Subject: Handling robots for our parcel centres

Dear colleagues,

We buy equipment for the national post's parcel centres. Too many of our people are hurt lifting goods off pallets. We want a six-axis robot arm on a covered floor track, so that one arm serves docks on both sides. We plan 150 systems a year under one framework tender. Bids are scored on price and on how many spares we can buy from more than one source. Our aim is €95,000 a system, without the control cabinet.

Gripper and goods together weigh 210 kg. Their centre lies up to 250 mm ahead of the tool face and 250 mm beside its axis. The reach is 2,700 mm, from the arm's upright axis to the wrist centre, and the arm must turn through a full circle. It needs at least 5 m of usable travel at 2 m/s, and has to return to a spot within ±0.5 mm. Our grippers fit ISO 9409-1-160-6-M10.

The track, with its cables, may take up 8.5 x 1.8 m of floor. It stands on M16 anchors in existing slabs, which are up to 5 mm out of level. The whole system may weigh 4 t. Supply is three-phase 400 V. Our fork trucks, with forks of 150 x 50 mm, must be able to lift the arm off.

The halls are full of paper dust and loose strapping. People step over the track, so the space between its rails must be closed and carry a person. We ask for IP54. The centres work two shifts, and no gearbox should need changing within 15,000 hours. ISO 10218-1 applies.

We know you as builders of heavy machinery in small batches. As we understand it, you have gear teeth ground outside, and your longest milling table takes 4.2 m.

Kind regards,
Central Purchasing

---

**What 210 kg at 2.7 m asks of each joint**

I number the axes from the foot: A1 turns, A2 is the shoulder, A3 the elbow, A4 rolls the forearm, A5 bends the wrist and A6 turns the tool. The reach is 330 + 1150 x cos 5° + √(1220² + 115²) = 2701 mm, as A2 stops 5° short of level. The tool face stands 215 mm beyond A5.

The load weighs 2060 N. Its centre is √(465² + 250²) = 528 mm from A5, which makes 1.09 kN m. At full stretch, A3 carries 2060 x 1.75 = 3.6 kN m and A2 6.0. The arm's own weight adds an estimated 1.5 and 4.6.

| Drive | Worst holding load | Motor x ratio | Rated / peak |
|---|---|---|---|
| A1 | none, upright | 26 x 257 N m | 4.9 / 12 kN m |
| A2 | 10.6 less 7.5 kN m reaching forward, 7.2 reaching back | 26 x 267 | 5.9 / 15 |
| A3 | 5.1 | 26 x 252 | 4.9 / 12 |
| A4 | 1.15 | 8 x 221 | 1.4 / 3.2 |
| A5 | 1.14 | 8 x 240 | 1.4 / 3.2 |
| A6 | 0.52 | 6 x 155 | 0.75 / 1.9 |
| Track | acceleration only | 26 x 10 / 0.045 m | 5.4 / 11 kN |

The ratings allow for losses in the gears. One 6.5 kW motor type serves the track and A1 to A3. That suits the price aim and the stock of spares.

**The main choices**

| Question | Chosen | Rejected, and why |
|---|---|---|
| Track drive | rack, module 3 | ball screw: at 40 mm lead it needs 3000 rpm, and a 50 mm screw 6.9 m long whirls below 300 |
| Guides | profile rails | wheels on flat rails: the far row lifts |
| Shoulder | counterbalance | bare drive: 10.6 kN m against 5.9 rated |
| A4 and A5 motors | behind the elbow | at the wrist: 20 kg moved 1.6 m forward adds about 310 N m at A3 |

**A carriage that is pulled up as well as pushed down**

Arm, carriage and load are estimated at 1.7 t, or 16.7 kN. With the arm stretched out sideways they tip with about 13 kN m. On rails 1.02 m apart, one row takes 8.4 + 12.7 = 21 kN, and the other is pulled up with 4 kN. So each side has three size 45 blocks, which grip their rail.

The 30-tooth pinion moves 283 mm a turn, so 2 m/s needs 4240 of the motor's 5300 rpm. The gearbox stands on a slide that moves 4 mm each way, and a jack screw sets the backlash to 0.05 mm. The 11 kN peak puts 495 N m on a gearbox rated at 450. It is for short starts only, and the supplier has to agree to it.

Two buffers at each end take 5.8 kJ. The carriage brings 0.5 x 1707 x 2² = 3.4 kJ.

**A bed cut in two for the milling table**

Two welded modules of 3780 mm fit the 4.2 m table. Each gets its rail and rack seats in one set-up after stress relief. Eight M16 bolts and two 20 mm pins join them. The middle rail of each side and the third rack bridge the joint.

The beams are 120 x 160 x 8 tube on feet 960 mm apart. Even with 21 kN at one point midway, a beam sags only 21,000 x 960³ / (48 x 210,000 x 15.1 x 10⁶) = 0.12 mm. Steel covers of 3 mm lie over the space between the rails. Their lips are folded 65 mm deep and end 3 mm above the rail seats; at 45 mm they would leave a slot of 23 mm for dust and strapping.

**Shoulder and elbow**

A hydraulic cylinder with two nitrogen accumulators pulls on the link arm. At 160 bar on 2099 mm² and a lever of 224 mm, it takes 7.5 kN m off A2 when the arm stretches forward. When the arm reaches back over its base, the cylinder pulls with the load. With the link arm 30° forward of upright, the arm's own weight about balances out, which leaves 2060 x 1.18 + 23,700 x 0.20 = 7.2 kN m, more than the rated 5.9. Turning A1 instead avoids this pose, so the controller bars every pose in which load, cylinder and the arm's own weight together ask more than 5.9 kN m of A2.

A3 has no counterbalance, so the forearm is cast in aluminium; iron would weigh over two and a half times as much. The link arm does not load A3, so it is iron. A3 still needs a larger reducer, rated at 5.1 x (15,000/6000)^(3/10) = 6.7 kN m to last 15,000 h at 15 rpm, and a wider elbow on forearm and link arm, because the present flange of 326 mm already fills the 330 mm there. The motor's 26 x 252 x 0.85 = 5.6 kN m after losses is less than a tenth above the load, so whether it can stay depends on the new ratio and the forearm's true weight; A2 carries the extra weight.

**Long shafts to a slim wrist**

Two shafts run from the rear motors through the forearm. A steel tube of 24/20 mm on a 1 m span would whirl near 3800 rpm, and the A5 motor reaches 6880. The tubes are therefore high-modulus carbon fibre, with steel ends glued to them. The A6 motor sits inside the forearm, right behind the wrist.

The arm's spur gears mesh at up to 16 m/s and need ground flanks. That grinding is bought outside.

**A full circle with cables inside**

A1 turns ±185°, which a fixed stop would block. A dog on the column therefore pushes a ring along a bar, 71 mm each way, into a buffer. Twelve cables and an earth wire rise through a 108 mm tube. They twist by 185° over 660 mm, or 280° a metre, and are bought for 360. Eight of the cables run on through the hollow link arm and wind round the elbow. An energy chain feeds the carriage.

**Materials and processes at 150 a year**

| Pieces | Material | Process, and what it asks |
|---|---|---|
| Beams, cross members, tray arms | S235 tube | sawn square, welded |
| Bulkheads, end plates, deck | S355 plate | profile cut; bulkheads milled where they mate, deck cut from ground plate |
| Base, column, link arm, neck, hand, yoke | ductile iron | sand cast; cores need openings, seats need stock |
| Forearm | A356-T6 | sand cast, printed cores |
| Motor plate, wrist housing | 6061-T6 | turned round, few milled seats |
| Gears / shafts | 16MnCr5 / 42CrMo4 | hobbed, hardened, ground / turned, ground |
| Lids, trays, box | DC01 | laser cut; trays and box folded |
| Cable guide, motor guard | PA12 | powder printed, no mould |

Permanent moulds would not pay back at this volume. The long table gets 300 bed modules a year to mill; whether it has the hours is still to be worked out. Rails, racks, motors, reducers, cylinder and chain are bought.

**Assembly and service**

The modules are bolted up and levelled, and then take rails, racks, covers and carriage. The arm follows from the base upward. The wrist is built on the bench. The A4 and A5 motors go in after it, so that their shafts can turn while the gear teeth find each other. Their keyed shafts slide into couplings, so either motor comes off alone. A hatch of 130 x 100 mm reaches the A6 motor's plugs.

**Check against the brief**

| Target | Verdict |
|---|---|
| 210 kg, centre 250 / 250 mm out | missed for steady holding at A3, with 5.1 against 4.9 kN m, and at A2 when reaching back over the base, with 7.2 against 5.9, a pose that the controller bars; both are well under the peak; other axes met |
| Reach 2700 mm; full circle | met: 2701 mm; 370° |
| Travel 5 m at 2 m/s | met: 5.9 m between limit switches, 6.36 m between buffers |
| ±0.5 mm | to be tested |
| Tool face | met: six M10 on 160 mm, 100 mm bore |
| Floor 8.5 x 1.8 m | met: 7.73 x 1.61 m, with the chain's loop 0.11 m past the bed at one end of travel |
| Slab 5 mm out | met by jack screws; the clamp bolts keep 12 mm of thread |
| M16 anchors | the floor plates have slots for them; their pull and the slabs' hold on them are still to be worked out, for which we must ask the customer for the slabs' thickness and strength |
| 4 t | first estimate 3.0 t; the pieces add up to about 3.5 t; to be weighed |
| 400 V | the motors are wound for it, but A5's 6880 rpm takes 370 V before losses, and a supply 10% low gives 360: A5 needs a lower top speed or another winding |
| Forks | met for size: openings of 176 x 76 mm, entered from the track's end. The strength of their 12 mm carriers and the arm's balance on the forks must be worked out before release |
| Closed between rails, carries a person | met for closing from above, with 293 - 65 - 225 = 3 mm left under each edge of the cover; step load to be tested. Rails and rack lie open outside the cover, with wipers on the blocks |
| IP54 | to be tested |
| 15,000 h | missed at A3 until it has its larger reducer: the present one reaches about 6000 x (4.9/5.1)^(10/3) = 5250 h at 15 rpm. The rest to be tested: A4 and A5 reach about 6000 x (1600/1150)^(10/3) = 18,000 h at 15 rpm, and A6 more, on ratings the supplier must confirm; A1, A2 and the track's gearbox are open until their loads and speeds over a shift are set against the suppliers' ratings |
| ISO 10218-1 | to be tested: the buffers of A1 to A3 stop a slow arm, not a full-speed runaway. A safety-rated function of the controller therefore watches the speed and position of these axes, and brakes the arm before it reaches them; no release until its stopping distances and the resolver signals that it relies on are proved |
| Spares from several sources | met for rails and standard bearings; missed for the racks, which have several makers, but 116 teeth is no stock length: seven stock racks of 1 m must replace the six, and their ledges, screws and dowels be laid out again for a length and hole pattern that several makers share; missed for the A6 reducer, which is no catalogue size: the hand must be redrawn round one that is, and A3 to A5 worked out again if the tool face moves out; not shown for the other reducers, the motors, the track's gearbox, the cylinder and the chain, which each need a second maker named in the bid |
| €95,000 | not costed: quotes and our own hours have to be added up first; the shared motor, sawn tube and sand castings serve it |

The cable loop at the elbow flexes tightly when the forearm swings far back. I treat it as a wearing part, but its tightest bend has yet to be compared with the cable maker's limit; if it is too tight, the loop needs more length or a larger drum.

The model below still lacks:

- A3's larger reducer with its wider elbow: no release without them
- the stock racks and the catalogue A6 reducer: due before we bid, as spares are scored then; the A6 reducer is settled before A3's, because a longer hand would load A3 more

design.py (build123d, millimetres) builds the pieces and their assembly, and ends with product, the parts list, where each made piece names the folder of its shop programs. Its other words: bodies: what moves as one, the first standing still; joins: how the copies of a body hold; joints: a tree, each at 0 in the pose drawn; stops: copies that meet at the end of a range; loops: pins that close a linkage; couples: gears, screws, belts and cables; followers: pushed along until they touch; order: each copy with the way it comes from, and how far; show: about six seconds of the product at work; stands: false if it is held, hung or bolted down; mounted: what a wall, door or bench holds; pushed: stays until it is moved on; yearly: how many are made in a year; spec: the ratings, loads, sizes and flows of such a product; drives: what moves each axis; tools: tool points with their payload; harnesses: wires and cables with their ends, holds and runs, cut to length; tolerances: datums, sizes and fits that matter, by piece. Part 1 of 6:

FILE: design.py
"""Six-axis arm, 210 kg at 2700 mm, on a covered rack-and-pinion floor track."""
import math
from bisect import bisect
from collections import defaultdict, namedtuple
from contextlib import contextmanager
from functools import cache
from itertools import accumulate

from build123d import *


# ---- Axes. On the arm x is forward, y is left and z is up.
SHOULDER_X, SHOULDER_Z = 330, 645
LINK_LENGTH, ELBOW_OFFSET, FOREARM_LENGTH, FLANGE_X = 1150, 115, 1220, 215
POSE = {"A1": 11, "A2": -106, "A3": 117, "A4": 0, "A5": 75, "A6": 0}
LIMITS = {"A1": (-185, 185), "A2": (-140, -5), "A3": (-120, 168), "A4": (-350, 350), "A5": (-125, 125), "A6": (-350, 350)}
# Mastering: with the link arm upright and forearm and hand level, a pin on each joint's output stands over a notch in its reducer's case.
ZERO_NOTCH = {"A1": 0, "A2": 0, "A3": -45, "A4": 0, "A5": 45, "A6": 90}
ZERO_PIN_D, ZERO_PIN_L = 6, 24

# ---- Standards
PITCH = {3: 0.5, 4: 0.7, 5: 0.8, 6: 1, 8: 1.25, 10: 1.5, 12: 1.75, 16: 2, 20: 2.5, 24: 3}
CLEAR = {3: 3.4, 4: 4.5, 5: 5.5, 6: 6.6, 8: 9, 10: 11, 12: 13.5, 16: 17.5, 20: 22, 24: 25}
CAP_HEAD = {3: (5.5, 2.5), 4: (7, 3), 5: (8.5, 4), 6: (10, 5), 8: (13, 6), 10: (16, 8), 12: (18, 10), 16: (24, 14), 20: (30, 17)}  # ISO 4762: head, key
HEX_HEAD = {16: (24, 10, 14.8), 20: (30, 12.5, 18), 24: (36, 15, 21.5)}  # ISO 4017 and 4032: flats, head, nut
BUTTON_HEAD = {4: 7.6, 5: 9.5, 6: 10.5, 8: 14}  # ISO 7380
KEY = {14: (5, 3, 5), 15: (5, 3, 5), 16: (5, 3, 5), 19: (6, 3.5, 6), 32: (10, 5, 8), 40: (12, 5, 8)}  # DIN 6885 by shaft: width, seat, height
KEY[38] = KEY[54] = KEY[19]  # the two hollow shafts take a small key, for their thin walls
KEY_LENGTH, LEAD_IN = 14, 0.5
PLATE_EDGE, SHEET_EDGE = 0.5, 0.3  # plasma- and laser-cut edges of pieces too large to tumble are broken so far with a belt file before painting
PRESS, HUB_PRESS, HEAVY_PRESS, SLIDE, GLUE_GAP = 0.02, 0.03, 0.05, 0.01, 0.1  # on the diameter; hubs and pins have ground or reamed seats
DOWEL_PLAY = 0.04  # a hole that slides over an m6 dowel
GROOVE_DEPTH, GROOVE_WIDTH, SPIGOT_CORD, PILOT_RING_Z, SPIGOT_RING_Z = 0.8, 1.35, 1.5, -8, 1.8  # O-ring grooves, the first two in cords
FACE_RING = {"A1": (200, 5), "A4": (90, 2.5)}  # bore and cord, on the two outputs that are hollow

# ---- Track. It runs along y; the bed's own origin is its middle, on the floor.
BED_Y, MODULE = 900, 3780
BEAM_W, BEAM_H, BEAM_WALL, BEAM_X, BEAM_Z = 120, 160, 8, 490, 40
BEAM_TOP, BEAM_OUT, BEAM_IN = BEAM_Z + BEAM_H, BEAM_X + BEAM_W / 2, BEAM_X - BEAM_W / 2
BULKHEAD_T, END_T, BED_EARTH = 23, 30, (0, 240)
BULKHEAD_BOLTS = [(x, z) for x in (-370, -130, 130, 370) for z in (80, 160)]
BEAM_BOLTS = [(s * BEAM_X + x, 165) for s in (-1, 1) for x in (-25, 25)]  # M20 under each buffer: its 80 kN put 90 kN on each
BED_PINS, BED_PIN_D, BED_PIN_L = [(-250, 120), (250, 120)], 20, 45  # they locate the modules to each other
BULKHEAD_WINDOWS = [(0, 165, 200, 204), (-262, 226, 276, 82), (262, 226, 276, 82)]  # middle and size
FOOT_PITCH = 960
STATIONS = [FOOT_PITCH * (k + 0.5) for k in range(4)]
CROSS_W, CROSS_H, CROSS_WALL, CROSS_TOP = 100, 120, 5, 180
BEARER_W, BEARER_H, BEARER_WALL, BEARER_LENGTH = 50, 110, 5, 850
STRINGER_W, STRINGER_WALL = 40, 3  # under the middle of the cover, from bearer to bearer
FOOT_W, FOOT_L, FOOT_T, FOOT_Z, JACK_X, JACK_Y = 100, 220, 20, 48, 62, 52
GUSSET_W, GUSSET_H, GUSSET_T, GUSSET_Y, GUSSET_NOSE = 90, 74, 10, 92, 20
SOLE_W, SOLE_L, SOLE_T, ANCHOR_Y = 100, 340, 20, 140
SEAT_W, SEAT_T, SEAT_X, SEAT_LENGTH = 80, 20, 495, MODULE / 2
SEAT_TOP = BEAM_TOP + SEAT_T
DATUM_EDGE = 5  # the height of the milled shoulders that rails and racks are pushed against
RAIL_LENGTH = 2 * MODULE / 3  # the middle one of three bridges the bed's joint
RAIL_X, RAIL_W, RAIL_H, RAIL_PITCH, RAIL_SEAT = 510, 45, 38, 105, 21  # size 45 profile rail, ISO 12090
BLOCK_W, BLOCK_L, BLOCK_TOP, BLOCK_HOLES, BLOCK_PITCH = 86, 140, 70, 60, 430
COVER_W, COVER_T, COVER_LIP, COVER_Z = 920, 3, 65, CROSS_TOP + BEARER_H  # the lips end 3 above the shoulders of the rail seats
COVER_SCREWS = (-410, -350, 350, 410)
RACK_MODULE, RACK_TEETH, RACK_SIZE, RACK_COUNT, RACK_Z, RACK_SCREW_X = 3, 116, 29, 6, 184, 12
RACK_LENGTH, RACK_BACK = RACK_TEETH * math.pi * RACK_MODULE, BEAM_OUT + 6
RACK_LINE = RACK_BACK + RACK_SIZE - RACK_MODULE
RACK_SCREWS = [RACK_LENGTH * (k - 4) / 9 for k in range(9)]
RACK_STATIONS = [RACK_LENGTH * (k - (RACK_COUNT - 1) / 2) for k in range(RACK_COUNT)]
RACK_PIN_Y, RACK_PIN_D, RACK_PIN_L = RACK_LENGTH / 18, 8, 45  # one dowel takes each rack's thrust
LEDGE_W, LEDGE_H = 30, 40
LEDGE = {"Rack ledge": (-500, 500), "Short ledge": (-500, 285), "Long ledge": (-750, 500)}  # their ends, from the middle of their rack
LEDGE_ROW = ("Rack ledge", "Rack ledge", "Short ledge", "Long ledge", "Rack ledge", "Rack ledge")  # the ledges part at the bed's joint, and the third rack bridges it
TRAY_X, TRAY_W, TRAY_H, TRAY_T, TRAY_Z, TRAY_FROM, TRAY_LENGTH, TRAY_COUNT = -850, 200, 80, 2, 100, -1680, 1800, 3
TRAY_ARM, TRAY_ARM_WALL, TRAY_ARM_LENGTH, TRAY_SCREW_X = 40, 5, 400, 82
TRAY_STATIONS = [TRAY_FROM + k * TRAY_LENGTH + y for k in range(TRAY_COUNT) for y in (60, TRAY_LENGTH - 60)]
BUFFER_D, BUFFER_L, BUFFER_Z = 80, 80, 318
FLAG_W, FLAG_L, FLAG_T, FLAG_X, FLAG_EDGE = 90, 280, 5, -380, 25

# ---- Carriage. Its origin is under A1, on the floor.
DECK_LEFT, DECK_RIGHT, DECK_FRONT, DECK_BACK, DECK_T = -770, 555, -420, 620, 30
RISER_W, RISER_T = 90, 20
LIFTING_HOLES = [(x, y) for x in (DECK_LEFT + 150, DECK_RIGHT - 130) for y in (DECK_FRONT + 35, DECK_BACK - 35)]  # M16, for eye bolts
DECK_Y, DECK_Z = (DECK_FRONT + DECK_BACK) / 2, SEAT_TOP + BLOCK_TOP + RISER_T
DECK_TOP = DECK_Z + DECK_T
TRAVEL = (BED_Y - MODULE + BUFFER_L - DECK_FRONT, BED_Y + MODULE - BUFFER_L - DECK_BACK)
PINION_TEETH, FELT_TEETH, DRIVE_Y, FELT_Y, TRACK_RATIO = 30, 18, 330, 190, 10
DRIVE_X, FELT_X = (-RACK_LINE - RACK_MODULE * teeth / 2 for teeth in (PINION_TEETH, FELT_TEETH))
GEARBOX_W, GEARBOX_H, GEARBOX_FLANGE, GEARBOX_NOSE, GEARBOX_REACH, GEARBOX_PCD, GEARBOX_SHAFT = 140, 110, 14, 120, 125, 165, 40
SLIDE_W, SLIDE_L, SLIDE_T, SLIDE_BOLTS, SLIDE_WAY = 170, 250, 20, (100, 204), 4  # the drive slides so far each way to set the mesh
PUSHER_W, PUSHER_L, PUSHER_BOLTS, PUSHER_GAP = 25, 70, 46, 6  # the block of the screw that sets it
PUMP_AT, PUMP_HOLES, HOSE_WAY = (-690, 20), 90, (-745, 150)
SWITCH_Y, SWITCH_GAP, SWITCH_TOP = [DECK_FRONT + 130, DECK_BACK - 130], 2, 22
SHIELD_X, SHIELD_Y, SHIELD_W, SHIELD_H, SHIELD_T, SHIELD_LIP, SHIELD_SCREWS = -704, 275, 420, 160, 2, (220, 28), 180  # the guard round both pinions; each end stands beside a guide block
SHIELD_FLOOR, SHIELD_REACH, SHIELD_STEP = 113, 147, 92  # it comes within 6 of the rack and the guide blocks
CHAIN_Y, CHAIN_ARM_T, CHAIN_BOLTS = 560, 8, (-740, -680)
CHAIN_W, CHAIN_H, CHAIN_HOLES, CHAIN_BORE, CHAIN_PITCH, CHAIN_LINKS = 180, 64, 160, 44, 67, 55
GLIDE_W, GLIDE_H, GLIDE_T, GLIDE_L, GLIDE_RUNNER, GLIDE_TOP = 190, 50, 14, 440, (57, 73), DECK_TOP - 4  # the chain's upper run lies on its two runners, and spans 2.3 m at most
GLIDE_POST_D, GLIDE_Y, GLIDE_SPAN = 20, 80, (168, 300)
GLIDE_POSTS = [(s * GLIDE_SPAN[0] / 2, GLIDE_Y + t * GLIDE_SPAN[1] / 2) for t in (-1, 1) for s in (-1, 1)]

# ---- Bought drives
Reducer = namedtuple("Reducer", "flange pilot carrier depth thick length pcd count screw out_pcd out_count out_screw bore ratio kg")
REDUCER = {  # cycloidal units; the case flange bears on z = 0 and the output faces +z
    "A1": Reducer(570, 460, 400, 105, 26, 38, 530, 20, 16, 340, 16, 16, 150, 55, 130),
    "A2": Reducer(396, 330, 270, 76, 32, 80, 364, 24, 16, 210, 16, 16, 50, 267, 92),
    "A3": Reducer(326, 270, 220, 40, 22, 88, 298, 16, 12, 170, 12, 16, 50, 252, 50),
    "A4": Reducer(238, 200, 150, 22, 18, 82, 218, 12, 10, 130, 10, 10, 56, 92, 22),
    "A5": Reducer(238, 200, 160, 16, 18, 88, 218, 16, 8, 120, 12, 12, 40, 100, 22),
    "A6": Reducer(202, 170, 140, 14, 14, 43, 186, 12, 8, 122, 16, 8, 22, 155, 10)}
WRIST_RATING = {"A4": (1600, 4000), "A5": (1600, 4000), "A6": (780, 1950)}  # N m, rated and in acceleration: two units of the RV-160N size, and a flatter, wider one of the RV-80N size
A6_TAIL, A6_TAIL_BORE = 9, 30  # its carrier stands so far out of the case's back, round the mitre gear's hub
A4_RACE = (15, 30)  # width, and section on the diameter, of the tapered rollers that carry the whole wrist
Motor = namedtuple("Motor", "square length flange pilot pcd screw shaft reach socket kg")
MAIN_MOTOR = Motor(180, 280, 16, 114.3, 200, 12, 32, 58, 22, 26)
WRIST_MOTOR = Motor(112, 250, 12, 95, 130, 8, 19, 40, 20, 10)
HAND_MOTOR = Motor(92, 210, 10, 80, 100, 6, 14, 30, 16, 6)
MOTOR_WASHER = (13, 20, 2)  # ISO 7092 M12

# ---- Base
BASE_W, BASE_CORNER, BASE_T, BASE_TOP, BASE_NECK, BASE_BELL, BASE_WALL, BASE_ROOF = 754, 190, 30, 197, 216, 322, 18, 165
BASE_BOLTS = [(s * a, t * b) for a, b in ((325, 190), (190, 325)) for s in (-1, 1) for t in (-1, 1)]
BASE_PINS, BASE_PIN_D = [(0, -350), (0, 350)], 20
BASE_PIN_ZONE = 0.07  # the position of their holes in base and deck, which are reamed in one jig; the sword pin takes up 0.09 of their distance
DUCT_W, DUCT_TOP, TUNNEL_W, TUNNEL_H, TUNNEL_Z = 270, 184, 190, 110, 100
BOX_W, BOX_H, BOX_D, BOX_T, BOX_Z, LID_T = 300, 260, 160, 2, 140, 3
FOAM_W, FOAM_T, FOAM_GAP, BOX_EARTH = 10, 3, 2, (36, 100)  # the lid's seal is squeezed by a third
PILLARS = [(y, z) for y in (-115, 115) for z in (48, 166)]
BOARD_W, BOARD_H, BOARD_T, BOARD_Z, BOARD_LIFT = 280, 84, 1.6, 222, 10
BOARD_HOLES = [(x, y) for x in (-134, -66, 0, 66, 134) for y in (-34, 34)]
PLUG_X, DATA_PLUG_X, PLUG_Y = (-114, -82, -50, -18, 18, 50, 82), 116, -28  # the board's sockets
SOCKET_DEPTH, POWER_Z, DATA_Z, TRACK_SIGNAL_Z = 105, 100, 205, 240
POWER_CUTOUT, POWER_HOLES, ROUND_SOCKET_D, SOCKET_H, STANDOFF_D = (36, 112), (32, 130), 20, 24, 4.2
SOCKET_POLES = {"Round socket": 12, "Resolver socket": 9}  # X31 for the data cable, X32 for the track's resolver: neither takes the other's plug
POCKET_W, POCKET_H, POCKET_WALL, POCKET_L, POCKET_X, POCKET_Y = 200, 100, 12, 90, 215, 350
CARRIER_L, CARRIER_W, CARRIER_T, POST_D, POST_H, POST_X = 540, 130, 12, 40, 48, 90
TUBE_D, TUBE_BORE, TUBE_TOP, TUBE_TRACK, TUBE_COLLAR = 120, 108, 410, 25, (136, 8)  # its spigot and its hardened seal track are ground in one holding
RECESS = 5  # each link is centred this deep on its reducer's output
# A1's trailing stop: the column's dog pushes a ring along a bar and into a buffer, so that it stops past half a turn each way
TRAIL_X, TRAIL_SEAT_Z, TRAIL_Z, TRAIL_D, TRAIL_W, TRAIL_BAR, TRAIL_WAY = -336, DUCT_TOP + 2, 258, 76, 40, 30, 71
TRAIL_PAD_BORE, TRAIL_PAD_D, TRAIL_PAD_L, BRACKET_T, BRACKET_EAR, BRACKET_FOOT, BRACKET_BOLTS = 29, 50, 20, 50, 30, 32, (-60, 0, 60)
DOG_R, DOG_W, DOG_H = 318, 36, 48

# ---- Column
SKIRT_Z, SKIRT_R, SKIRT_FLANGE, NOTCH_D, DRUM_TOP, DRUM_ROOF, PAD_Z = 230, 285, 24, 34, 400, 380, 404
SHOULDER_FACE, SHOULDER_MOTOR_Y, SHOULDER_WALL, HOOD_WALL = -40, 65, 26, 16
HOOD = [(-40, 130, 530, 445, 845, 2), (20, 115, 524, 449, 839, 2), (100, 80, 516, 452, 828, 2), (200, 40, 508, 452, 815, 2), (300, 15, 500, 452, 805, 2)]  # y; x from, to; z from, to
HOOD_ROOM = [(65, 135, 482, 497, 793, 2), (140, 110, 482, 495, 792, 2), (220, 95, 480, 493, 788, 2), (320, 88, 476, 491, 782, 2)]
MOUTH_AT, MOUTH_TURN, MOUTH_TILT = (330, 195, 645), 17, 8
TRUNK = [(300, -190, 215, -150, 215, 2.2), (360, -200, 300, -105, 258, 2.4), (420, -180, 375, -50, 272, 2.8), (490, -130, 425, -32, 274, 3), (570, -65, 435, -30, 270, 3), (660, -10, 420, -28, 258, 3), (740, 75, 400, -24, 235, 3), (800, 190, 380, -18, 205, 3)]  # z; x from, to; y from, to
TAIL = [(-522, -40, 66, 554, 646, 2.4), (-465, -45, 150, 530, 664, 2.6), (-390, 45, 205, 506, 670, 2.8), (-290, 118, 236, 476, 674, 3), (-160, 146, 252, 446, 678, 3), (-20, 150, 258, 428, 686, 3), (120, 150, 258, 425, 700, 3)]  # x; y from, to; z from, to
TAIL_ROOM = [(-480, 42, 78, 580, 620), (-460, 25, 98, 562, 638), (-440, 36, 136, 546, 648), (-390, 78, 180, 528, 650), (-343, 112, 200, 513, 652), (-290, 140, 215, 498, 654),
             (-230, 156, 225, 482, 656), (-160, 166, 232, 467, 658), (-20, 170, 238, 448, 666), (121, 170, 238, 445, 680)]
TAIL_X, TAIL_Z, TAIL_FACE, TAIL_BOSS = -470, 600, -238, 124
HOOD_WAY, HOOD_WAY_ALONG, HOOD_WAY_D = (28, 140, 690), (3, 1, -1), 40  # the cable way to the A2 motor
WELL_D, GEAR_ROOM_D, SEAL_D, SEAL_W = 170, 430, 140, 12
A1_MODULE, A1_PINION, A1_WHEEL, A1_FACE = 2.5, 24, 112, 26
A1_MOTOR_X = -A1_MODULE * (A1_PINION + A1_WHEEL) / 2
# The controller brakes each axis to rest at its limit. The buffers beyond stop an arm that is jogged unmastered (250 mm/s, 13 J about A1) and the drive's stall;
# after a crash at speed they are renewed, with their holders.
OVERRUN = 1  # degrees from a limit of the controller to its buffer
STOP_R, STOP_W, STOP_L, STOP_H = 235, 100, 60, 95
STOP_BOLTS, STOP_PIN_Y, STOP_PIN_D, STOP_PIN_L = (-12, 28), -37, 16, 40  # A2's peak gives 64 kN at the buffer, and 65 kN on the nearer M20; the dowel takes the shear
Buffer = namedtuple("Buffer", "d length stud reach")
STOP_PAD, ELBOW_PAD, WRIST_PAD = Buffer(50, 30, 10, 12), Buffer(40, 25, 10, 16), Buffer(40, 12, 8, 8)
NOSE_ANGLE, NOSE_W, NOSE_R, NOSE_Y, NOSE_TIP = 40, 60, (208, 262), (-166, -118), -84
STOP_OFFSET = NOSE_W / 2 + STOP_PAD.length + STOP_W / 2
STOP_ANGLES = (NOSE_ANGLE - 90 - LIMITS["A2"][0] + OVERRUN, NOSE_ANGLE - 90 - LIMITS["A2"][1] - OVERRUN)
MAST_W, MAST_T, MAST_H, MAST_Y, MAST_FOOT, MAST_REACH, MAST_BOLTS = 90, 6, 386, -90, 60, 46, [(-25, -128), (25, -128)]

# ---- Link arm. Its origin is on A2, and it points up.
LINK = [(-30, -462, -282, -186, 186, 5), (130, -482, -284, -184, 184, 6), (300, -484, -290, -166, 166, 6), (550, -472, -294, -144, 144, 6), (800, -444, -282, -134, 134, 6), (1000, -408, -256, -138, 138, 6), (1150, -390, -246, -144, 144, 6)]  # z; y from, to; x from, to
LINK_WALL, HUB_R, HUB_OUT, HEAD_R, HEAD_OUT, LINK_FLANGE = 13, 196, -380, 162, -414, 25
HUB_MOUTH, HEAD_MOUTH, LID_RIM, LINK_LID_T, ARCH_R = 250, 210, 20, 3, 149
EAR_R, EAR_ANGLE, EAR_D, EAR_FACE, EAR_OUT = 242, 172, 100, -292, -362
LINK_BOSSES = [(-490, 440), (-475, 640)]  # y, z: seats for a dress pack's holders
ENTRY_ANGLE, ENTRY_Y, EXIT_AT, EXIT_WAY = 155, -178, (0, -262, 820), (0, 2, 1)  # where the cables go in and come out
FINGER_W, FINGER_R, FINGER_TIP, ELBOW_LUG_Y = 60, (184, 234), -131, -170  # A3's stop: a finger of the link arm, and a lug of the forearm with two buffers
BALANCER_Y, PIN_D, EYE_BORE, EYE_D, EYE_W, EYE_WASHER = -265, 40, 50, 80, 53, (17, 62, 8)
BARREL_D, BARREL_BORE, BARREL_END, ROD_D, VESSEL_D, VESSEL_L, VESSEL_OFFSET = 84, 63, 490, 36, 84, 240, 92
MANIFOLD_Z, ROD_LENGTH = 345, 472

# ---- Forearm. Its origin is on A3.
FOREARM = [(-280, -126, 126, 80, 214, 7), (-170, -126, 126, 62, 228, 4.5), (0, -124, 124, 10, 238, 3.2), (180, -122, 122, -22, 238, 2.6), (380, -121, 121, -16, 236, 2.2), (560, -119, 119, -6, 234, 2), (690, -117, 117, -2, 232, 2)]  # x; y from, to; z from, to
FOREARM_WALL, FOREARM_BACK, FOREARM_FRONT, FOREARM_D, FOREARM_MOUTH = 10, -280, 715, 240, 180
ELBOW_FACE, ELBOW_MOTOR_Y, ELBOW_WALL, ELBOW_R, SCOOP_R = -125, 20, 30, 165, 122
LOAD_PAD_X, LOAD_PAD, LOAD_PAD_Z, LOAD_HOLES = 330, (130, 90), 254, (100, 60)
FOREARM_BOSS, COLUMN_BOSSES, HUB_BOSS = (245, 124, 80), [(10, 272, 440), (-55, 262, 440), (10, 272, 540), (-55, 264, 540)], (-53, -270)  # seats for a dress pack's holders; the last as angle and y
GUARD_R, GUARD_WALL, GUARD_FLANGE, GUARD_L, GUARD_SCREW_R, GUARD_SCREWS = 150, 4, 8, 190, 138, (195, 235, 275)
SHAFT_Y, SHAFT_RISE = 60, 32
KEEPER_AT = (13, -24)  # from a shaft to the washer that holds its bearing's outer ring
SHAFT_TUBE_D, SHAFT_TUBE_BORE, GLUED = 24, 20, 46  # carbon fibre: it whirls above 8000 rpm, and the motors reach 6900
INLET_X, INLET_Z, OUTLET_AT, OUTLET_WAY, OUTLET_D = 340, 108, (290, 80, 25), (-2, 1, -1), 46
HATCH_X, HATCH_Z, HATCH_W, HATCH_H, HATCH_RIM, HATCH_T = 490, 78, 130, 100, 16, 2  # a hand reaches the A6 motor's plugs here
NOSE_WALL, PLATE_PIN_D, PLATE_PIN_L = 40, 10, 35
PLATE_CONE, PLATE_CONE_ANGLE = 1.1, 20  # the lead-in for the A6 motor's O-ring (ISO 3601-2): wider than the ring, and short of where it seals

# ---- Wrist. Stations along the forearm count from A3; the others from the wrist centre.
PLATE_FRONT, A4_FACE, SPIGOT = 736, 810, 4
SPUR_MODULE, SPUR_PINION, SPUR_WHEEL, SPUR_FACE, A5_WHEEL_X, A4_WHEEL_X = 2, 20, 48, 16, 739, 760
PINION_END, WEB_X, WEB_BORE, WEB_DRAIN_D = 2, 779, 90, 14  # each pinion runs between a bearing in the motor plate and one in the housing's web
Bevel = namedtuple("Bevel", "module teeth toe hub back bore")
BIG_BEVEL, SMALL_BEVEL = Bevel(2, 30, 23, 52, 56, 38), Bevel(1.5, 24, 13, 26, 33, 15)  # mitre gears
SPIRAL = 20  # their spiral angle: under 21 degrees the thrust stays away from the apex, whichever way they drive
BEARING = {"6001": (12, 28, 8), "6004": (20, 42, 12), "6008": (40, 68, 15), "6902": (15, 28, 7), "6912": (60, 85, 13)}
GEAR_WAY = 39  # lets a small mitre gear through, and stops a bearing
HOUSING = {size: d - PRESS / 2 for size, (_, d, _) in BEARING.items()}  # the bores that grip the outer rings (ISO 15), with retaining compound
SLIDING_SEAT = {size: BEARING[size][1] + 0.02 for size in ("6001", "6004", "6008")}  # for outer rings that go in on their shaft
NOSE_SEAT, END_PLAY = BEARING["6902"][1] + 0.03, 0.05  # the mitre gear's fit closes this seat by 0.015, so the outer ring still slides
NECK_RELIEF, NECK_SEAT_L, SHIM_T = 74, 20, 0.5  # the neck is cored wider between its two seats; a shim sets each mitre pair
STACK_BORE, STACK_D, STACK_SHIM, SPRING_SEAT_T = 56, 67.8, 1, 2  # the rings at both ends of the hollow shaft's bearings
SPRING_D, SPRING_H, SPRING_T, SPRING_WAVES, SPRING_BITE = 67, 3.5, 0.75, 4, 0.15  # their wave spring, as fitted; its crests are drawn so far into what they press
RETAINER, RETAINER_PCD = (37, 64, 3), 51  # the ring that takes a mitre gear's thrust from the outer ring
CHEEK_SEAL, STUB_SEAL = (68, 80, 8), (22, 35, 7)
NECK_R, NECK_ROOT_R, NECK_FLANGE_D, NECK_FLANGE, CROSS_R, CROSS_END, A5_FACE = 50, 55, 164, 18, 60, 78, -74
A5_RIM, CROSS_ROOT, SWING_GAP = 24, -28, 3  # the bell that carries the A5 reducer, and the room that the hand leaves round it
BEVEL_ROOM, SHAFT_SEAT, SHAFT_END = 70, 34, 106
COLLAR_R, COLLAR_L, COLLAR_FILLET = 53.5, 15, 2  # the flange's front and the neck's root are turned, for the screws' washers
NECK_WASHER = (10.5, 18, 1.6)  # ISO 7092 M10
NECK_PIN_D, NECK_PIN_L, NECK_PIN_ANGLE = 10, 30, 72  # two dowels carry A4's torque into the neck
CHEEK_IN, CHEEK_FLOOR, CHEEK_OUT, CHEEK_R, CHEEK_TIP_R, CHEEK_RIM, CHEEK_LID_T = 82, 108, 130, 84, 68, 17, 14
COVER_EDGE, FLANGE_HOLE, FLANGE_SINK = 3, 40, 8.5
CROSS_TEETH, IDLER_TEETH, CHEEK_GEAR_FACE = 21, 33, 14  # 1:1 over an idler, at 12.5 m/s at most
IDLER_PIN_D, IDLER_PIN_DEPTH, IDLER_SPACER = 12, 18, (12.2, 25, 8)
LAY_X = SPUR_MODULE * (CROSS_TEETH + IDLER_TEETH)
HAND_R, A6_FACE, YOKE_R, YOKE_MOUTH = 108, 156, 102, 146
YOKE_FACE = A5_FACE - REDUCER["A5"].length + RECESS
YOKE_BOLT_SEAT, YOKE_FLOOR, YOKE_OUT = YOKE_FACE - 10, YOKE_FACE - 23, YOKE_FACE - 55
LEG_T, YOKE_LEG_W, YOKE_LEG_X = 50, 136, 173
YOKE_BOLTS = [(YOKE_LEG_X - x, z) for x in (38, 14) for z in (-20, 20)]
YOKE_PINS, YOKE_PIN_D, YOKE_PIN_L, YOKE_PIN_DEPTH = [(YOKE_LEG_X - 28, z) for z in (-46, 46)], 16, 35, 18  # they carry A5's torque into the hand
CAP_DEPTH, CAP_T = 10, 3
FLANGE_D, FLANGE_T, TOOL_PCD, TOOL_BORE, TOOL_RECESS = 250, 35, 160, 100, 6  # ISO 9409-1-160-6-M10

# ---- Cable grips: bore, hole in the wall
TRUNK_GRIP, ARM_GRIP, OUTLET_GRIP, HOSE_GRIP, GRIP_LIP, OUTLET_L = (43, 56), (35, 50), (29, OUTLET_D), (4, 12), 4, 32
BELL_R, BELL_ANGLE, BELL_LEG = 105, 45, 45  # the flare that keeps the elbow's loop from kinking
# The bushes that anchor the harness are screwed down by a flange, and a band clamp squeezes their split neck onto the cables.
BUSH_T, BUSH_EDGE, BUSH_NECK, BUSH_SPIGOT, BUSH_CORE, BAND_W, BAND_T = 5, 7, 17, 10, 42, 9, 0.8
TRUNK_HOLES, HUB_HOLES, BELL_HOLES = (56, 56), (52, 52), (44, 112)
CLIP = {"Harness clip": 24, "Cable clip": 5}  # P-clips DIN 3016, by bore
CLIP_W, CLIP_T, CLIP_TAB = 14, 1.5, 9


# ======== Features ========

def section(x, y0, y1, z0, z1, n, mid, slope, side):
    """The outline across X at x: y0 to y1 wide at height mid, z0 to z1 high. n: 2 an ellipse, 3 full, 6 nearly square; (above, below) if they differ. Both halves lean in from mid by slope, the draft."""
    y, half, edges = (y0 + y1) / 2, (y1 - y0) / 2, []
    for high, power in zip((z1 - mid, z0 - mid), n if isinstance(n, tuple) else (n, n)):
        if abs(high) < 1e-6:
            edges.append(Edge.make_line((x, y1, mid), (x, y0, mid)))
            continue
        lean = min(slope * abs(high), 0.6 * half)
        turns = [k * math.pi / 400 for k in range(401)]
        rise = [abs(math.sin(t)) ** (2 / power) if 0 < k < 400 else 0 for k, t in enumerate(turns)]
        fine = [Vector(x, y + (half - lean * r) * math.copysign(abs(math.cos(t)) ** (2 / power), math.cos(t)), mid + high * r) for t, r in zip(turns, rise)]
        run = [0, *accumulate((b - a).length for a, b in zip(fine, fine[1:]))]
        spots = [(bisect(run, s := run[-1] * k / 12) - 1, s) for k in range(1, 12)]
        points = [fine[0], *(fine[i] + (fine[i + 1] - fine[i]) * ((s - run[i]) / (run[i + 1] - run[i])) for i, s in spots), fine[-1]]
        ways = [Vector(0, -lean, way * high).normalized() * (run[-1] / 12) for way in (1, -1)]
        edges.append(Edge.make_spline(points, ways, parameters=list(range(13)), scale=False))
    return Wire([edges[side < 0], Edge.make_line((x, y0, mid), (x, y1, mid))] if side else edges)


def rounded(s, depth, how):
    """Rows that close the end s over depth: a "dome", a barrel about "y" or "z" (which narrows at its tip, for draft), or "flat" with an edge of that radius."""
    x, y0, y1, z0, z1, n, mid = s
    y, out = (y0 + y1) / 2, []
    for f in (0.12, 0.2, 0.3, 0.4, 0.5, 0.6, 0.7, 0.8, 0.87, 0.93, 0.97, 0.99, 1):
        fy, fz = {"dome": (f, f), "y": (1, f), "z": (f, 1 - (1 - f) ** 4 * 1.3), "flat": (1, 1)}[how]
        edge = abs(depth) * (1 - f) * (how == "flat")
        out.append((x + depth * (1 - math.sqrt(1 - f * f)), y + (y0 - y) * fy + edge, y + (y1 - y) * fy - edge, mid + (z0 - mid) * fz + edge, mid + (z1 - mid) * fz - edge, n, mid))
    return out


def even(rows):
    """Rows at even steps, on curves that pass through the given ones and never overshoot them: a loft through uneven sections bulges."""
    flat = [(*r[:5], *(r[5] if isinstance(r[5], tuple) else (r[5], r[5])), r[6]) for r in rows]
    steps = [math.hypot(b[0] - a[0], max(abs(v - u) for u, v in zip(a[1:5], b[1:5]))) for a, b in zip(flat, flat[1:])]
    rates = [[(v - u) / h for u, v in zip(a, b)] for a, b, h in zip(flat, flat[1:], steps)]
    slopes = [rates[0], *([2 * p * q / (p + q) if p * q > 0 else 0 for p, q in zip(a, b)] for a, b in zip(rates, rates[1:])), rates[-1]]
    out, count = [], min(max(round(sum(steps) / 15), 20), 40)
    for i in range(count):
        s, k = i * sum(steps) / (count - 1), 0
        while k < len(steps) - 1 and s > steps[k]:
            s, k = s - steps[k], k + 1
        t, h = s / steps[k], steps[k]
        r = [(1 + 2 * t) * (1 - t) ** 2 * a + t * (1 - t) ** 2 * h * p + t * t * (3 - 2 * t) * b + t * t * (t - 1) * h * q for a, b, p, q in zip(flat[k], flat[k + 1], slopes[k], slopes[k + 1])]
        out.append((*r[:5], (r[5], r[6]), r[7]))
    return out


def laid(rows, wall, start, end, past):
    rows = [(*r[:5], r[5] if len(r) > 5 else 2.5, r[6] if len(r) > 6 else (r[3] + r[4]) / 2) for r in rows]
    if wall:
        slope = lambda k, i: (rows[min(k + 1, len(rows) - 1)][i] - rows[max(k - 1, 0)][i]) / (rows[min(k + 1, len(rows) - 1)][0] - rows[max(k - 1, 0)][0])
        rows = [(r[0], *(r[i] + wall * math.hypot(1, slope(k, i)) * (1 if i % 2 else -1) for i in range(1, 5)), *r[5:]) for k, r in enumerate(rows)]
    for way, how in ((1, start), (-1, end)):
        first, rest = (rows[0], rows[1:]) if way > 0 else (rows[-1], rows[-2::-1])
        first = (first[0] + way * (wall if how else -past * bool(wall)), *first[1:])
        rows = ((rounded(first, way * max(how[0] - wall, 1), how[1]) if how else [first]) + rest)[::way]
    return even(rows)


def body(rows, wall=0.0, start=None, end=None, side=0, past=1.0, draft=1.5, at=Plane.XY):
    """A smooth solid along X through rows (x, y0, y1, z0, z1, n, mid); n and mid may be left off; mid = z0 (a flat bottom) is for solid bodies with square or dome ends only.
    start, end: (depth, "dome", "y", "z" or "flat") closes that end inside the first or last x, round or with an edge radius, and the next row lies further in than depth; None cuts it square and leaves it open.
    With wall: the room inside, which runs past an open end. side: 1 or -1 gives only what lies above or below mid; a room then reaches 1 past it, so that a half shell is the one less the other. at: where X, Y and Z lie."""
    rows = [(*r[:6], r[6] - side * bool(wall)) for r in laid(rows, wall, start, end, past)]
    near = [(rows[max(k - 1, 0)], rows[min(k + 1, len(rows) - 1)]) for k in range(len(rows))]
    steep = [min(math.hypot(1, max(abs(b[1] - a[1]), abs(b[2] - a[2])) / (b[0] - a[0])), 4) for a, b in near]
    return Solid.make_loft([at * section(*r, math.tan(math.radians(draft)) * s, side) for r, s in zip(rows, steep)])


X, Y, Z = Vector(1, 0, 0), Vector(0, 1, 0), Vector(0, 0, 1)
HERE, FLIP = Location(), Rot(180, 0, 0)


def along_y(rows, wall=0.0, **ends):
    """A body through rows (y, x0, x1, z0, z1, n)."""
    return body([(y, -x1, -x0, z0, z1, n) for y, x0, x1, z0, z1, n in rows], wall, at=Plane((0, 0, 0), Y, Z), draft=0, **ends)


def along_z(rows, wall=0.0, **ends):
    """A body through rows (z, x0, x1, y0, y1, n)."""
    return body(rows, wall, at=Plane((0, 0, 0), Z, Y), draft=0, **ends)


def facing(origin, way, across=None):
    """A place whose z points along way."""
    way = Vector(way).normalized()
    across = Vector(across) if across is not None else X if abs(way.X) < 0.7 else Y
    return Plane(origin, across - way * across.dot(way), way).location


def polar(r, angle):
    return r * math.cos(math.radians(angle)), r * math.sin(math.radians(angle))


def ring(at, pcd, count, start=None):
    """Places on a bolt circle; they straddle the axes unless a start is given."""
    return [at * Pos(*polar(pcd / 2, (180 / count if start is None else start) + 360 * k / count)) for k in range(count)]


def grid(at, dx, dy):
    return [at * Pos(s * dx / 2, t * dy / 2) for s in ((-1, 1) if dx else (0,)) for t in ((-1, 1) if dy else (0,))]


def outline(corners):
    """A sketch through corners (x, y) or (x, y, radius)."""
    face = Face(Wire.make_polygon([c[:2] for c in corners]))
    for x, y, r in (c for c in corners if len(c) > 2):
        face = face.fillet_2d(r, [face.vertices().sort_by_distance((x, y, 0))[0]])
    return face if face.normal_at().Z > 0 else -face


def half(profile, at=HERE):
    """The half section (r, z) of a round piece, and its axis: what revolve takes."""
    return (at * Plane.XZ.location) * outline(profile), Axis(at.position, Plane(at).z_dir)


def disc(d, at=HERE):
    return at * Face(Wire.make_circle(d / 2))


def oblong(w, h, r=0, at=HERE):
    return at * outline([(s * w / 2, t * h / 2, r)[:3 if r else 2] for s, t in ((-1, -1), (1, -1), (1, 1), (-1, 1))])


def pear(r0, r1, apart, at=HERE):
    """The outline round two circles, the second one along x."""
    a = math.degrees(math.acos((r0 - r1) / apart))
    (x0, y0), (x1, y1) = polar(r0, a), polar(r1, a)
    p, q, r, s = (x0, y0), (x0, -y0), (apart + x1, -y1), (apart + x1, y1)
    return at * Face(Wire([Edge.make_three_point_arc(p, (-r0, 0), q), Edge.make_line(q, r), Edge.make_three_point_arc(r, (apart + r1, 0), s), Edge.make_line(s, p)]))


def rod(d, z0, z1, at=HERE):
    return Solid.make_cylinder(d / 2, z1 - z0, Plane(at * Pos(0, 0, z0)))


def block(x0, x1, y0, y1, z0, z1, at=HERE):
    return Solid.make_box(x1 - x0, y1 - y0, z1 - z0, Plane(at * Pos(x0, y0, z0)))


def sleeve(bore, d, z0, z1, edge=LEAD_IN):
    """The half section of a ring with broken edges."""
    a, b = bore / 2, d / 2
    if not edge:
        return [(a, z0), (b, z0), (b, z1), (a, z1)]
    return [(a, z0 + edge), (a + edge, z0), (b - edge, z0), (b, z0 + edge), (b, z1 - edge), (b - edge, z1), (a + edge, z1), (a, z1 - edge)]


def stepped(start, steps, bore=0):
    """The half section of a shaft: steps are (diameter, up to z); both ends have a lead-in."""
    points, z = [], start
    for d, to in steps:
        points += [(d / 2, z), (d / 2, to)]
        z = to
    first, last = steps[0][0] / 2, steps[-1][0] / 2
    return [(bore / 2, start), (first - LEAD_IN, start), (first, start + LEAD_IN), *points[1:-1], (last, z - LEAD_IN), (last - LEAD_IN, z), (bore / 2, z)]


# A machined hole. Its place is the mouth, with z out of the metal; above: how far it also clears what stands over the mouth; fine: the pitch of a fine thread;
# cone: the length of the 30 degree lead-in of a bore that an O-ring enters.
Cut = namedtuple("Cut", "kind at d depth above fine cone", defaults=[0, None, 0])


def tapped(places, size, depth):
    return [Cut("tap", at, size, depth) for at in places]


def tapped_through(places, size, wall, fine=None):
    return [Cut("tap through", at, size, wall, fine=fine) for at in places]


def drilled(places, d, wall):
    return [Cut("drill", at, d, wall) for at in places]


def reamed(places, d, wall):
    return [Cut("ream", at, d, wall) for at in places]


def spot_faced(places, d, above):
    return [Cut("spot", at, d, 0, above) for at in places]


def bored(at, d, depth, cone=0):
    return [Cut("bore", at, d, depth, cone=cone)]


def flare(cone, angle=30):
    return cone * math.tan(math.radians(angle))


def cutter(c):
    r = c.d / 2
    if c.kind == "tap":
        core, floor = r - PITCH[c.d] / 2, -c.depth - 2 * PITCH[c.d]
        profile = [(0, 0), (r, 0), (r, -c.depth), (core, -c.depth), (core, floor), (0, floor - core * math.tan(math.radians(20)))]
    elif c.kind == "dowel":
        profile = [(0, 0), (r, 0), (r, -c.depth), (r - 0.1, -c.depth), (r - 0.1, -c.depth - 1), (0, -c.depth - 1 - r * math.tan(math.radians(20)))]
    elif c.kind == "ream blind":
        profile = [(0, 0), (r, 0), (r, -c.depth), (r - 0.15, -c.depth), (0, -c.depth - (r - 0.15) * math.tan(math.radians(31)))]
    elif c.kind == "bore":
        profile = [(0, 0), (r + (flare(c.cone) or LEAD_IN), 0), (r, -(c.cone or LEAD_IN)), (r, -c.depth), (0, -c.depth)]
    else:
        return rod(c.d, -c.depth, c.above, c.at)
    face, axis = half(profile, c.at)
    return Solid.revolve(face, 360, axis)


def holes(cuts):
    """Takes the seats, then the spot faces, then the holes out of the piece being built."""
    for c in (c for c in cuts if c.kind == "bore"):
        add(cutter(c), mode=Mode.SUBTRACT)
    for kinds in (("spot",), ("drill", "ream", "ream blind", "dowel", "tap", "tap through")):
        if tools := [cutter(c) for c in cuts if c.kind in kinds]:
            add(tools, mode=Mode.SUBTRACT)


def ring_groove(bore, cord, z, on_face=False):
    """The groove of an O-ring: round a spigot at z, or in a face at z that looks up."""
    wide, deep, middle = GROOVE_WIDTH * cord, GROOVE_DEPTH * cord, bore + cord
    revolve(*half(sleeve(middle - wide, middle + wide, z - deep, z, 0) if on_face else sleeve(bore, bore + 2 * cord, z - wide / 2, z + wide / 2, 0)), mode=Mode.SUBTRACT)


def hub_bore(d):
    """The ground bore of a gear that is shrunk onto a keyed shaft."""
    return d - (HUB_PRESS if d <= 20 else HEAVY_PRESS)


def keyway_top(d):
    return d / 2 - KEY[d][1] + KEY[d][2] + 0.3


def keyway(d, z0, z1):
    add(block(0, keyway_top(d), -KEY[d][0] / 2, KEY[d][0] / 2, z0, z1), mode=Mode.SUBTRACT)


def key_place(d, z):
    """The floor of a key seat, on the +x side of a shaft along z."""
    return facing((d / 2 - KEY[d][1], 0, z), X, Z)


def key_outline(width, length=KEY_LENGTH, at=HERE):
    return pear(width / 2, width / 2, length - width, at * Pos((width - length) / 2, 0))


def keyseats(seats):
    for d, z in seats:
        extrude(key_outline(KEY[d][0] - PRESS, KEY_LENGTH - PRESS, key_place(d, z)), d / 2, mode=Mode.SUBTRACT)  # DIN 6885 seat, P9


def fitted_key(d, z, length=KEY_LENGTH):
    extrude(key_outline(KEY[d][0], length, key_place(d, z)), KEY[d][2])


def backlash(module):
    return 0.06 * module


def gear_outline(module, teeth, at=HERE):
    """Involute teeth of 20 degrees, one of them on +x."""
    pitch, angle = module * teeth / 2, math.radians(20)
    base, tip, root = pitch * math.cos(angle), pitch + module, pitch - 1.25 * module
    involute = lambda a: math.tan(a) - a
    wide = lambda r: math.degrees((math.pi * module / 2 - backlash(module)) / (2 * pitch) + involute(angle) - involute(math.acos(min(base / r, 1))))
    foot, edges = max(base, root), []
    for k in range(teeth):
        mid, step = 360 * k / teeth, 360 / teeth
        for side in (-1, 1):
            edges.append(Edge.make_three_point_arc(*(polar(r, mid + side * wide(r)) for r in (foot, (foot + tip) / 2, tip))))
            if foot > root:
                edges.append(Edge.make_line(polar(root, mid + side * wide(foot)), polar(foot, mid + side * wide(foot))))
        edges.append(Edge.make_line(polar(tip, mid - wide(tip)), polar(tip, mid + wide(tip))))
        edges.append(Edge.make_line(polar(root, mid + wide(foot)), polar(root, mid + step - wide(foot))))
    return at * Face(Wire(edges))


def channel(width, height, t, at=HERE):
    """The section of a bent U, standing on y = 0, with an inner radius of 1.5 t."""
    w, r = width / 2, 1.5 * t
    return at * outline([(-w, height), (-w, 0, r + t), (w, 0, r + t), (w, height), (w - t, height), (w - t, t, r), (t - w, t, r), (t - w, height)])


def cut_edges(part, t):
    """The edges of a bent channel along y that the laser left: round both ends, and along both lips."""
    length = part.part.bounding_box().size.Y
    return ShapeList(f for f in part.faces().filter_by(GeomType.PLANE) if f.area < 1.1 * t * length).edges().filter_by(lambda e: e.length > 1.1 * t)


def box_tube(w, h, wall, length):
    """A hollow section (EN 10219) along y, about its own middle."""
    end = facing((0, length / 2, 0), -Y)
    extrude(oblong(w, h, 2 * wall, end), length)
    extrude(oblong(w - 2 * wall, h - 2 * wall, wall, end), length, mode=Mode.SUBTRACT)


# ======== Standard parts ========

def shank(d, length):
    return [(0, -length), (d / 2 - 0.6, -length), (d / 2, 0.6 - length), (d / 2, 0)]


def hexagon(flats, at=HERE):
    return at * outline([polar(flats / math.sqrt(3), 60 * k) for k in range(6)])


@cache
def make_cap_screw(d, length):
    head, key = CAP_HEAD[d]
    with BuildPart() as part:
        revolve(*half([*shank(d, length), (head / 2, 0), (head / 2, 0.9 * d), (head / 2 - 0.1 * d, d), (0, d)]))
        extrude(hexagon(key, Pos(0, 0, d)), -0.55 * d, mode=Mode.SUBTRACT)
    return part.part

@cache
def make_button_screw(d, length):
    r = BUTTON_HEAD[d] / 2
    with BuildPart() as part:
        revolve(*half([*shank(d, length), (r, 0), (r, 0.1 * d), (0.65 * d, 0.38 * d), (0.36 * d, 0.55 * d), (0, 0.55 * d)]))
        extrude(hexagon(0.6 * d, Pos(0, 0, 0.55 * d)), -0.35 * d, mode=Mode.SUBTRACT)
    return part.part


@cache
def make_hex_bolt(d, length):
    with BuildPart() as part:
        revolve(*half([*shank(d, length), (0, 0)]))
        extrude(hexagon(HEX_HEAD[d][0]), HEX_HEAD[d][1])
    return part.part


@cache
def make_nut(d, flats, high):
    with BuildPart() as part:
        extrude(hexagon(flats), high)
        extrude(disc(d), high, mode=Mode.SUBTRACT)
    return part.part


@cache
def make_ring(bore, d, high, edge=0.3):
    """A washer, a tube, or a part of a motor."""
    with BuildPart() as part:
        revolve(*half(sleeve(bore, d, 0, high, edge)))
    return part.part


@cache
def make_bearing_ring(size, outer):
    bore, d, wide = BEARING[size]
    race = bore + 0.25 * (d - bore)
    with BuildPart() as part:  # the balls are a rib on the inner ring
        revolve(*half(sleeve(*((race + 0.1, d) if outer else (bore, race)), 0, wide, 0.3)))
        play = 0.03 * outer
        revolve(*half(sleeve(race - 1, race + 0.1 * (d - bore) + 4 * play, wide / 4 - play, 3 * wide / 4 + play, 0)), mode=Mode.SUBTRACT if outer else Mode.ADD)
    return part.part


@cache
def make_lip_seal(bore, d, wide):
    a, b = bore / 2, d / 2
    with BuildPart() as part:  # DIN 3760
        revolve(*half([(b, 0), (b, wide), (a + 1.5, wide), (a, 2), (a + 1, 1), (a + 2.5, 1), (a + 3.5, wide - 2.5), (b - 2.5, wide - 2.5), (b - 2.5, 0)]))
    return part.part


@cache
def make_key(width, high):
    with BuildPart() as part:
        extrude(key_outline(width), high)
    return part.part


@cache
def make_dowel(d, length):
    with BuildPart() as part:
        revolve(*half(stepped(0, [(d, length)])))
    return part.part


@cache
def make_o_ring(bore, cord):
    with BuildPart() as part:
        Torus((bore + cord) / 2, cord / 2)
    return part.part


@cache
def make_oil_plug():
    with BuildPart() as part:
        revolve(*half([*shank(16, 12), (10.5, 0), (10.5, 4), (0, 4)]))
        extrude(hexagon(8, Pos(0, 0, 4)), -7, mode=Mode.SUBTRACT)
    return part.part


@cache
def make_taper_plug():
    with BuildPart() as part:
        revolve(*half([*shank(10, 8), (0, 0)]))
        extrude(hexagon(5), -4, mode=Mode.SUBTRACT)
    return part.part


def make_dog_screw():
    with BuildPart() as part:  # ISO 4028 M12 x 40
        revolve(*half([(0, -40), (4.25, -40), (4.25, -34), *shank(12, 34)[1:], (0, 0)]))
        extrude(hexagon(6), -8, mode=Mode.SUBTRACT)
    return part.part


@cache
def make_rubber_buffer(d, length, stud, reach):
    with BuildPart() as part:
        revolve(*half([*shank(stud, reach), (d / 2, 0), (0.46 * d, length, 0.1 * d), (0, length)]))
    return part.part


@cache
def make_grommet(bore, hole, deep):
    with BuildPart() as part:
        revolve(*half([(bore / 2 + 2, -deep), (hole / 2, -deep), (hole / 2, 0), (hole / 2 + GRIP_LIP, 0), (hole / 2 + GRIP_LIP - 1, 8), (bore / 2 + 2, 8), (bore / 2, 4), (bore / 2, 4 - deep)]))
    return part.part


def bush_outline(spans, more=0, at=HERE):
    return oblong(*(span + 2 * (BUSH_EDGE + more) for span in spans), BUSH_EDGE + more, at)


def bush_flange(hole, spans):
    extrude(bush_outline(spans) - disc(hole - 2), BUSH_T)
    holes(drilled(grid(Pos(0, 0, BUSH_T), *spans), CLEAR[5], BUSH_T))


@cache
def make_flanged_grommet(bore, hole, spans):
    a, b = bore / 2, hole / 2
    with BuildPart() as part:
        revolve(*half([(a + 2, -BUSH_SPIGOT), (b, -BUSH_SPIGOT), (b, BUSH_NECK), (a + 2, BUSH_NECK), (a, BUSH_NECK - 3), (a, 4 - BUSH_SPIGOT)]))
        bush_flange(hole, spans)
    return part.part


@cache
def make_bell_mouth():
    (a, b), (up, out) = (d / 2 for d in ARM_GRIP), polar(BELL_LEG, BELL_ANGLE)
    with BuildPart() as part:
        revolve(*half([(a + 2, -BUSH_SPIGOT), (b, -BUSH_SPIGOT), (b, BELL_LEG - 10, 30), (a + out + 3, BELL_LEG + up - 3), (a + out, BELL_LEG + up), (a, BELL_LEG, BELL_R), (a, 4 - BUSH_SPIGOT)]))
        bush_flange(2 * b, BELL_HOLES)
    return part.part


@cache
def make_band_clamp(d):
    worm = facing((0, d / 2 + BAND_W / 2, BAND_W / 2), X)
    with BuildPart() as part:  # DIN 3017 A
        revolve(*half(sleeve(d, d + 2 * BAND_T, 0, BAND_W, 0)))
        add(rod(BAND_W - 0.4, -8, 8, worm))
        extrude(hexagon(7, worm), 14)
    return part.part


# ======== The track's bed ========

@cache
def make_beam():
    with BuildPart() as part:
        box_tube(BEAM_W, BEAM_H, BEAM_WALL, MODULE - 2 * BULKHEAD_T)
    return part.part


@cache
def make_cross_member():
    with BuildPart() as part:
        box_tube(CROSS_W, CROSS_H, CROSS_WALL, 2 * BEAM_IN)
    return part.part


BEARER_CUTS = tapped_through([Pos(0, y, BEARER_H / 2) for y in COVER_SCREWS], 5, BEARER_WALL)


@cache
def make_cover_bearer():
    with BuildPart() as part:
        box_tube(BEARER_W, BEARER_H, BEARER_WALL, BEARER_LENGTH)
        holes(BEARER_CUTS)
    return part.part


STRINGER_LENGTH = FOOT_PITCH - BEARER_W


@cache
def make_cover_stringer():
    with BuildPart() as part:
        box_tube(STRINGER_W, STRINGER_W, STRINGER_WALL, STRINGER_LENGTH)
    return part.part


TRAY_ARM_X = -BEAM_OUT - TRAY_ARM_LENGTH / 2
TRAY_ARM_CUTS = tapped_through(grid(Pos(0, TRAY_ARM_X - TRAY_X, TRAY_ARM / 2), 0, 2 * TRAY_SCREW_X), 5, TRAY_ARM_WALL)


@cache
def make_tray_arm():
    with BuildPart() as part:
        box_tube(TRAY_ARM, TRAY_ARM, TRAY_ARM_WALL, TRAY_ARM_LENGTH)
        holes(TRAY_ARM_CUTS)
    return part.part


BULKHEAD_CUTS = (drilled([Pos(*p, BULKHEAD_T) for p in BULKHEAD_BOLTS], CLEAR[16], BULKHEAD_T) + tapped_through([Pos(*p, BULKHEAD_T) for p in BEAM_BOLTS], 20, BULKHEAD_T)
                 + reamed([Pos(*p, BULKHEAD_T) for p in BED_PINS], BED_PIN_D - PRESS, BULKHEAD_T))


@cache
def make_bulkhead():
    side = [(BEAM_OUT, BEAM_Z, 6), (BEAM_OUT, BEAM_TOP, 6), (BEARER_LENGTH / 2, BEAM_TOP, 6), (BEARER_LENGTH / 2, COVER_Z, 6)]
    with BuildPart() as part:  # its top carries the cover's end
        extrude(outline(side + [(-x, y, r) for x, y, r in side[::-1]]), BULKHEAD_T)
        chamfer(part.edges().filter_by(Plane.XY), SHEET_EDGE)
        with Locations(*((s * BEAM_X, BEAM_Z + BEAM_H / 3) for s in (-1, 1))):  # they vent the beams
            Hole(12.5)
        for x, z, w, h in BULKHEAD_WINDOWS:
            extrude(oblong(w, h, 20, Pos(x, z)), BULKHEAD_T, mode=Mode.SUBTRACT)
        holes(BULKHEAD_CUTS)
    return part.part


BUFFER_SEATS, BED_EARTH_SEAT = [Pos(s * RAIL_X, BUFFER_Z, END_T) for s in (-1, 1)], Pos(*BED_EARTH) * FLIP
END_PLATE_CUTS = (tapped_through(BUFFER_SEATS, 12, END_T) + drilled([Pos(*p, END_T) for p in BULKHEAD_BOLTS], CLEAR[16], END_T) + drilled([Pos(*p, END_T) for p in BEAM_BOLTS], CLEAR[20], END_T)
                  + tapped([BED_EARTH_SEAT], 8, 14))


@cache
def make_end_plate():
    top, ear = COVER_Z + COVER_T, BUFFER_Z + BUFFER_D / 2 + 2
    side = [(BEAM_OUT, BEAM_Z, 6), (BEAM_OUT, ear, 10), (RAIL_X - 40, ear, 10), (RAIL_X - 40, top, 10)]
    with BuildPart() as part:
        extrude(outline(side + [(-x, y, r) for x, y, r in side[::-1]]), END_T)
        chamfer(part.edges().filter_by(Plane.XY), PLATE_EDGE)
        holes(END_PLATE_CUTS)
    return part.part


def rail_stations(length):
    count = round(length / RAIL_PITCH)
    return [RAIL_PITCH * (k - (count - 1) / 2) for k in range(count)]


SEAT_EDGE, LEDGE_EDGE = RAIL_X - SEAT_X - RAIL_W / 2, LEDGE_W / 2 + BEAM_OUT - RACK_BACK
SEAT_CUTS = tapped_through([Pos(RAIL_X - SEAT_X, y, SEAT_T) for y in rail_stations(SEAT_LENGTH)], 12, SEAT_T)


@cache
def make_rail_seat():
    with BuildPart() as part:
        extrude(oblong(SEAT_W, SEAT_LENGTH - 1), SEAT_T)
        add(block(-SEAT_W / 2, SEAT_EDGE, (1 - SEAT_LENGTH) / 2, (SEAT_LENGTH - 1) / 2, SEAT_T, SEAT_T + DATUM_EDGE))
        holes(SEAT_CUTS)
    return part.part


def ledge_cuts(name):
    start, end = LEDGE[name]
    screws = [y + shift for shift in (-RACK_LENGTH, 0) for y in RACK_SCREWS if start < y + shift < end]
    return (tapped([Pos(LEDGE_EDGE - RACK_SCREW_X, y, LEDGE_H) for y in screws], 8, 18)
            + [Cut("ream blind", Pos(LEDGE_EDGE - RACK_SCREW_X, RACK_PIN_Y, LEDGE_H), RACK_PIN_D - PRESS, 18)])


@cache
def make_rack_ledge(name):
    with BuildPart() as part:
        add(block(-LEDGE_W / 2, LEDGE_W / 2, *LEDGE[name], 0, LEDGE_H))
        add(block(LEDGE_EDGE, LEDGE_W / 2, *LEDGE[name], LEDGE_H, LEDGE_H + DATUM_EDGE))
        holes(ledge_cuts(name))
    return part.part


FOOT_CUTS = tapped_through(grid(Pos(JACK_X, 0, FOOT_T), 0, 2 * JACK_Y), 20, FOOT_T) + drilled([Pos(JACK_X, 0, FOOT_T)], CLEAR[16], FOOT_T)


@cache
def make_foot():
    with BuildPart() as part:
        extrude(outline([(0, -FOOT_L / 2), (FOOT_W, -FOOT_L / 2, 6), (FOOT_W, FOOT_L / 2, 6), (0, FOOT_L / 2)]), FOOT_T)
        holes(FOOT_CUTS)
    return part.part


@cache
def make_gusset():
    with BuildPart() as part:
        extrude(outline([(10, 0), (GUSSET_W, 0), (GUSSET_W, GUSSET_NOSE), (GUSSET_NOSE, GUSSET_H), (0, GUSSET_H), (0, 10)]), GUSSET_T)
    return part.part


SOLE_CUTS = tapped_through([Pos(0, 0, SOLE_T)], 16, SOLE_T)


@cache
def make_floor_plate():
    with BuildPart() as part:
        with BuildSketch():
            RectangleRounded(SOLE_W, SOLE_L, 5)
        extrude(amount=SOLE_T)
        chamfer(part.edges().filter_by(Plane.XY), SHEET_EDGE)
        with BuildSketch():
            with Locations((0, -ANCHOR_Y), (0, ANCHOR_Y)):  # for M16 floor anchors, which come with the site
                SlotOverall(50, 20)
        extrude(amount=SOLE_T, mode=Mode.SUBTRACT)
        holes(SOLE_CUTS)
    return part.part


def rail_section(play=0):
    w = RAIL_W / 2 + play
    side = [(w, -play), (w, 10), (w - 6, 16), (w - 6, 22), (w, 28), (w, RAIL_H - 3 + play), (w - 3, RAIL_H + play)]
    return outline(side + [(-x, y) for x, y in side[::-1]])


@cache
def make_rail():
    with BuildPart() as part:
        extrude(facing((0, RAIL_LENGTH / 2, 0), -Y) * rail_section(), RAIL_LENGTH)
        with Locations(*[(0, y, RAIL_H) for y in rail_stations(RAIL_LENGTH)]):
            CounterBoreHole(7, 10, RAIL_H - RAIL_SEAT, RAIL_H)
    return part.part


BLOCK_CUTS = tapped(grid(Pos(0, 0, BLOCK_TOP), BLOCK_HOLES, BLOCK_HOLES), 12, 20)


@cache
def make_guide_block():
    with BuildPart() as part:
        extrude(oblong(BLOCK_W, BLOCK_L - 40, at=Pos(0, 0, 9)), BLOCK_TOP - 9)
        extrude(oblong(BLOCK_W - 3, BLOCK_L, 3, Pos(0, 0, 9.5)), BLOCK_TOP - 12)  # end caps and wipers
        extrude(facing((0, BLOCK_L, 0), -Y) * rail_section(0.03), 2 * BLOCK_L, mode=Mode.SUBTRACT)
        holes(BLOCK_CUTS)
    return part.part
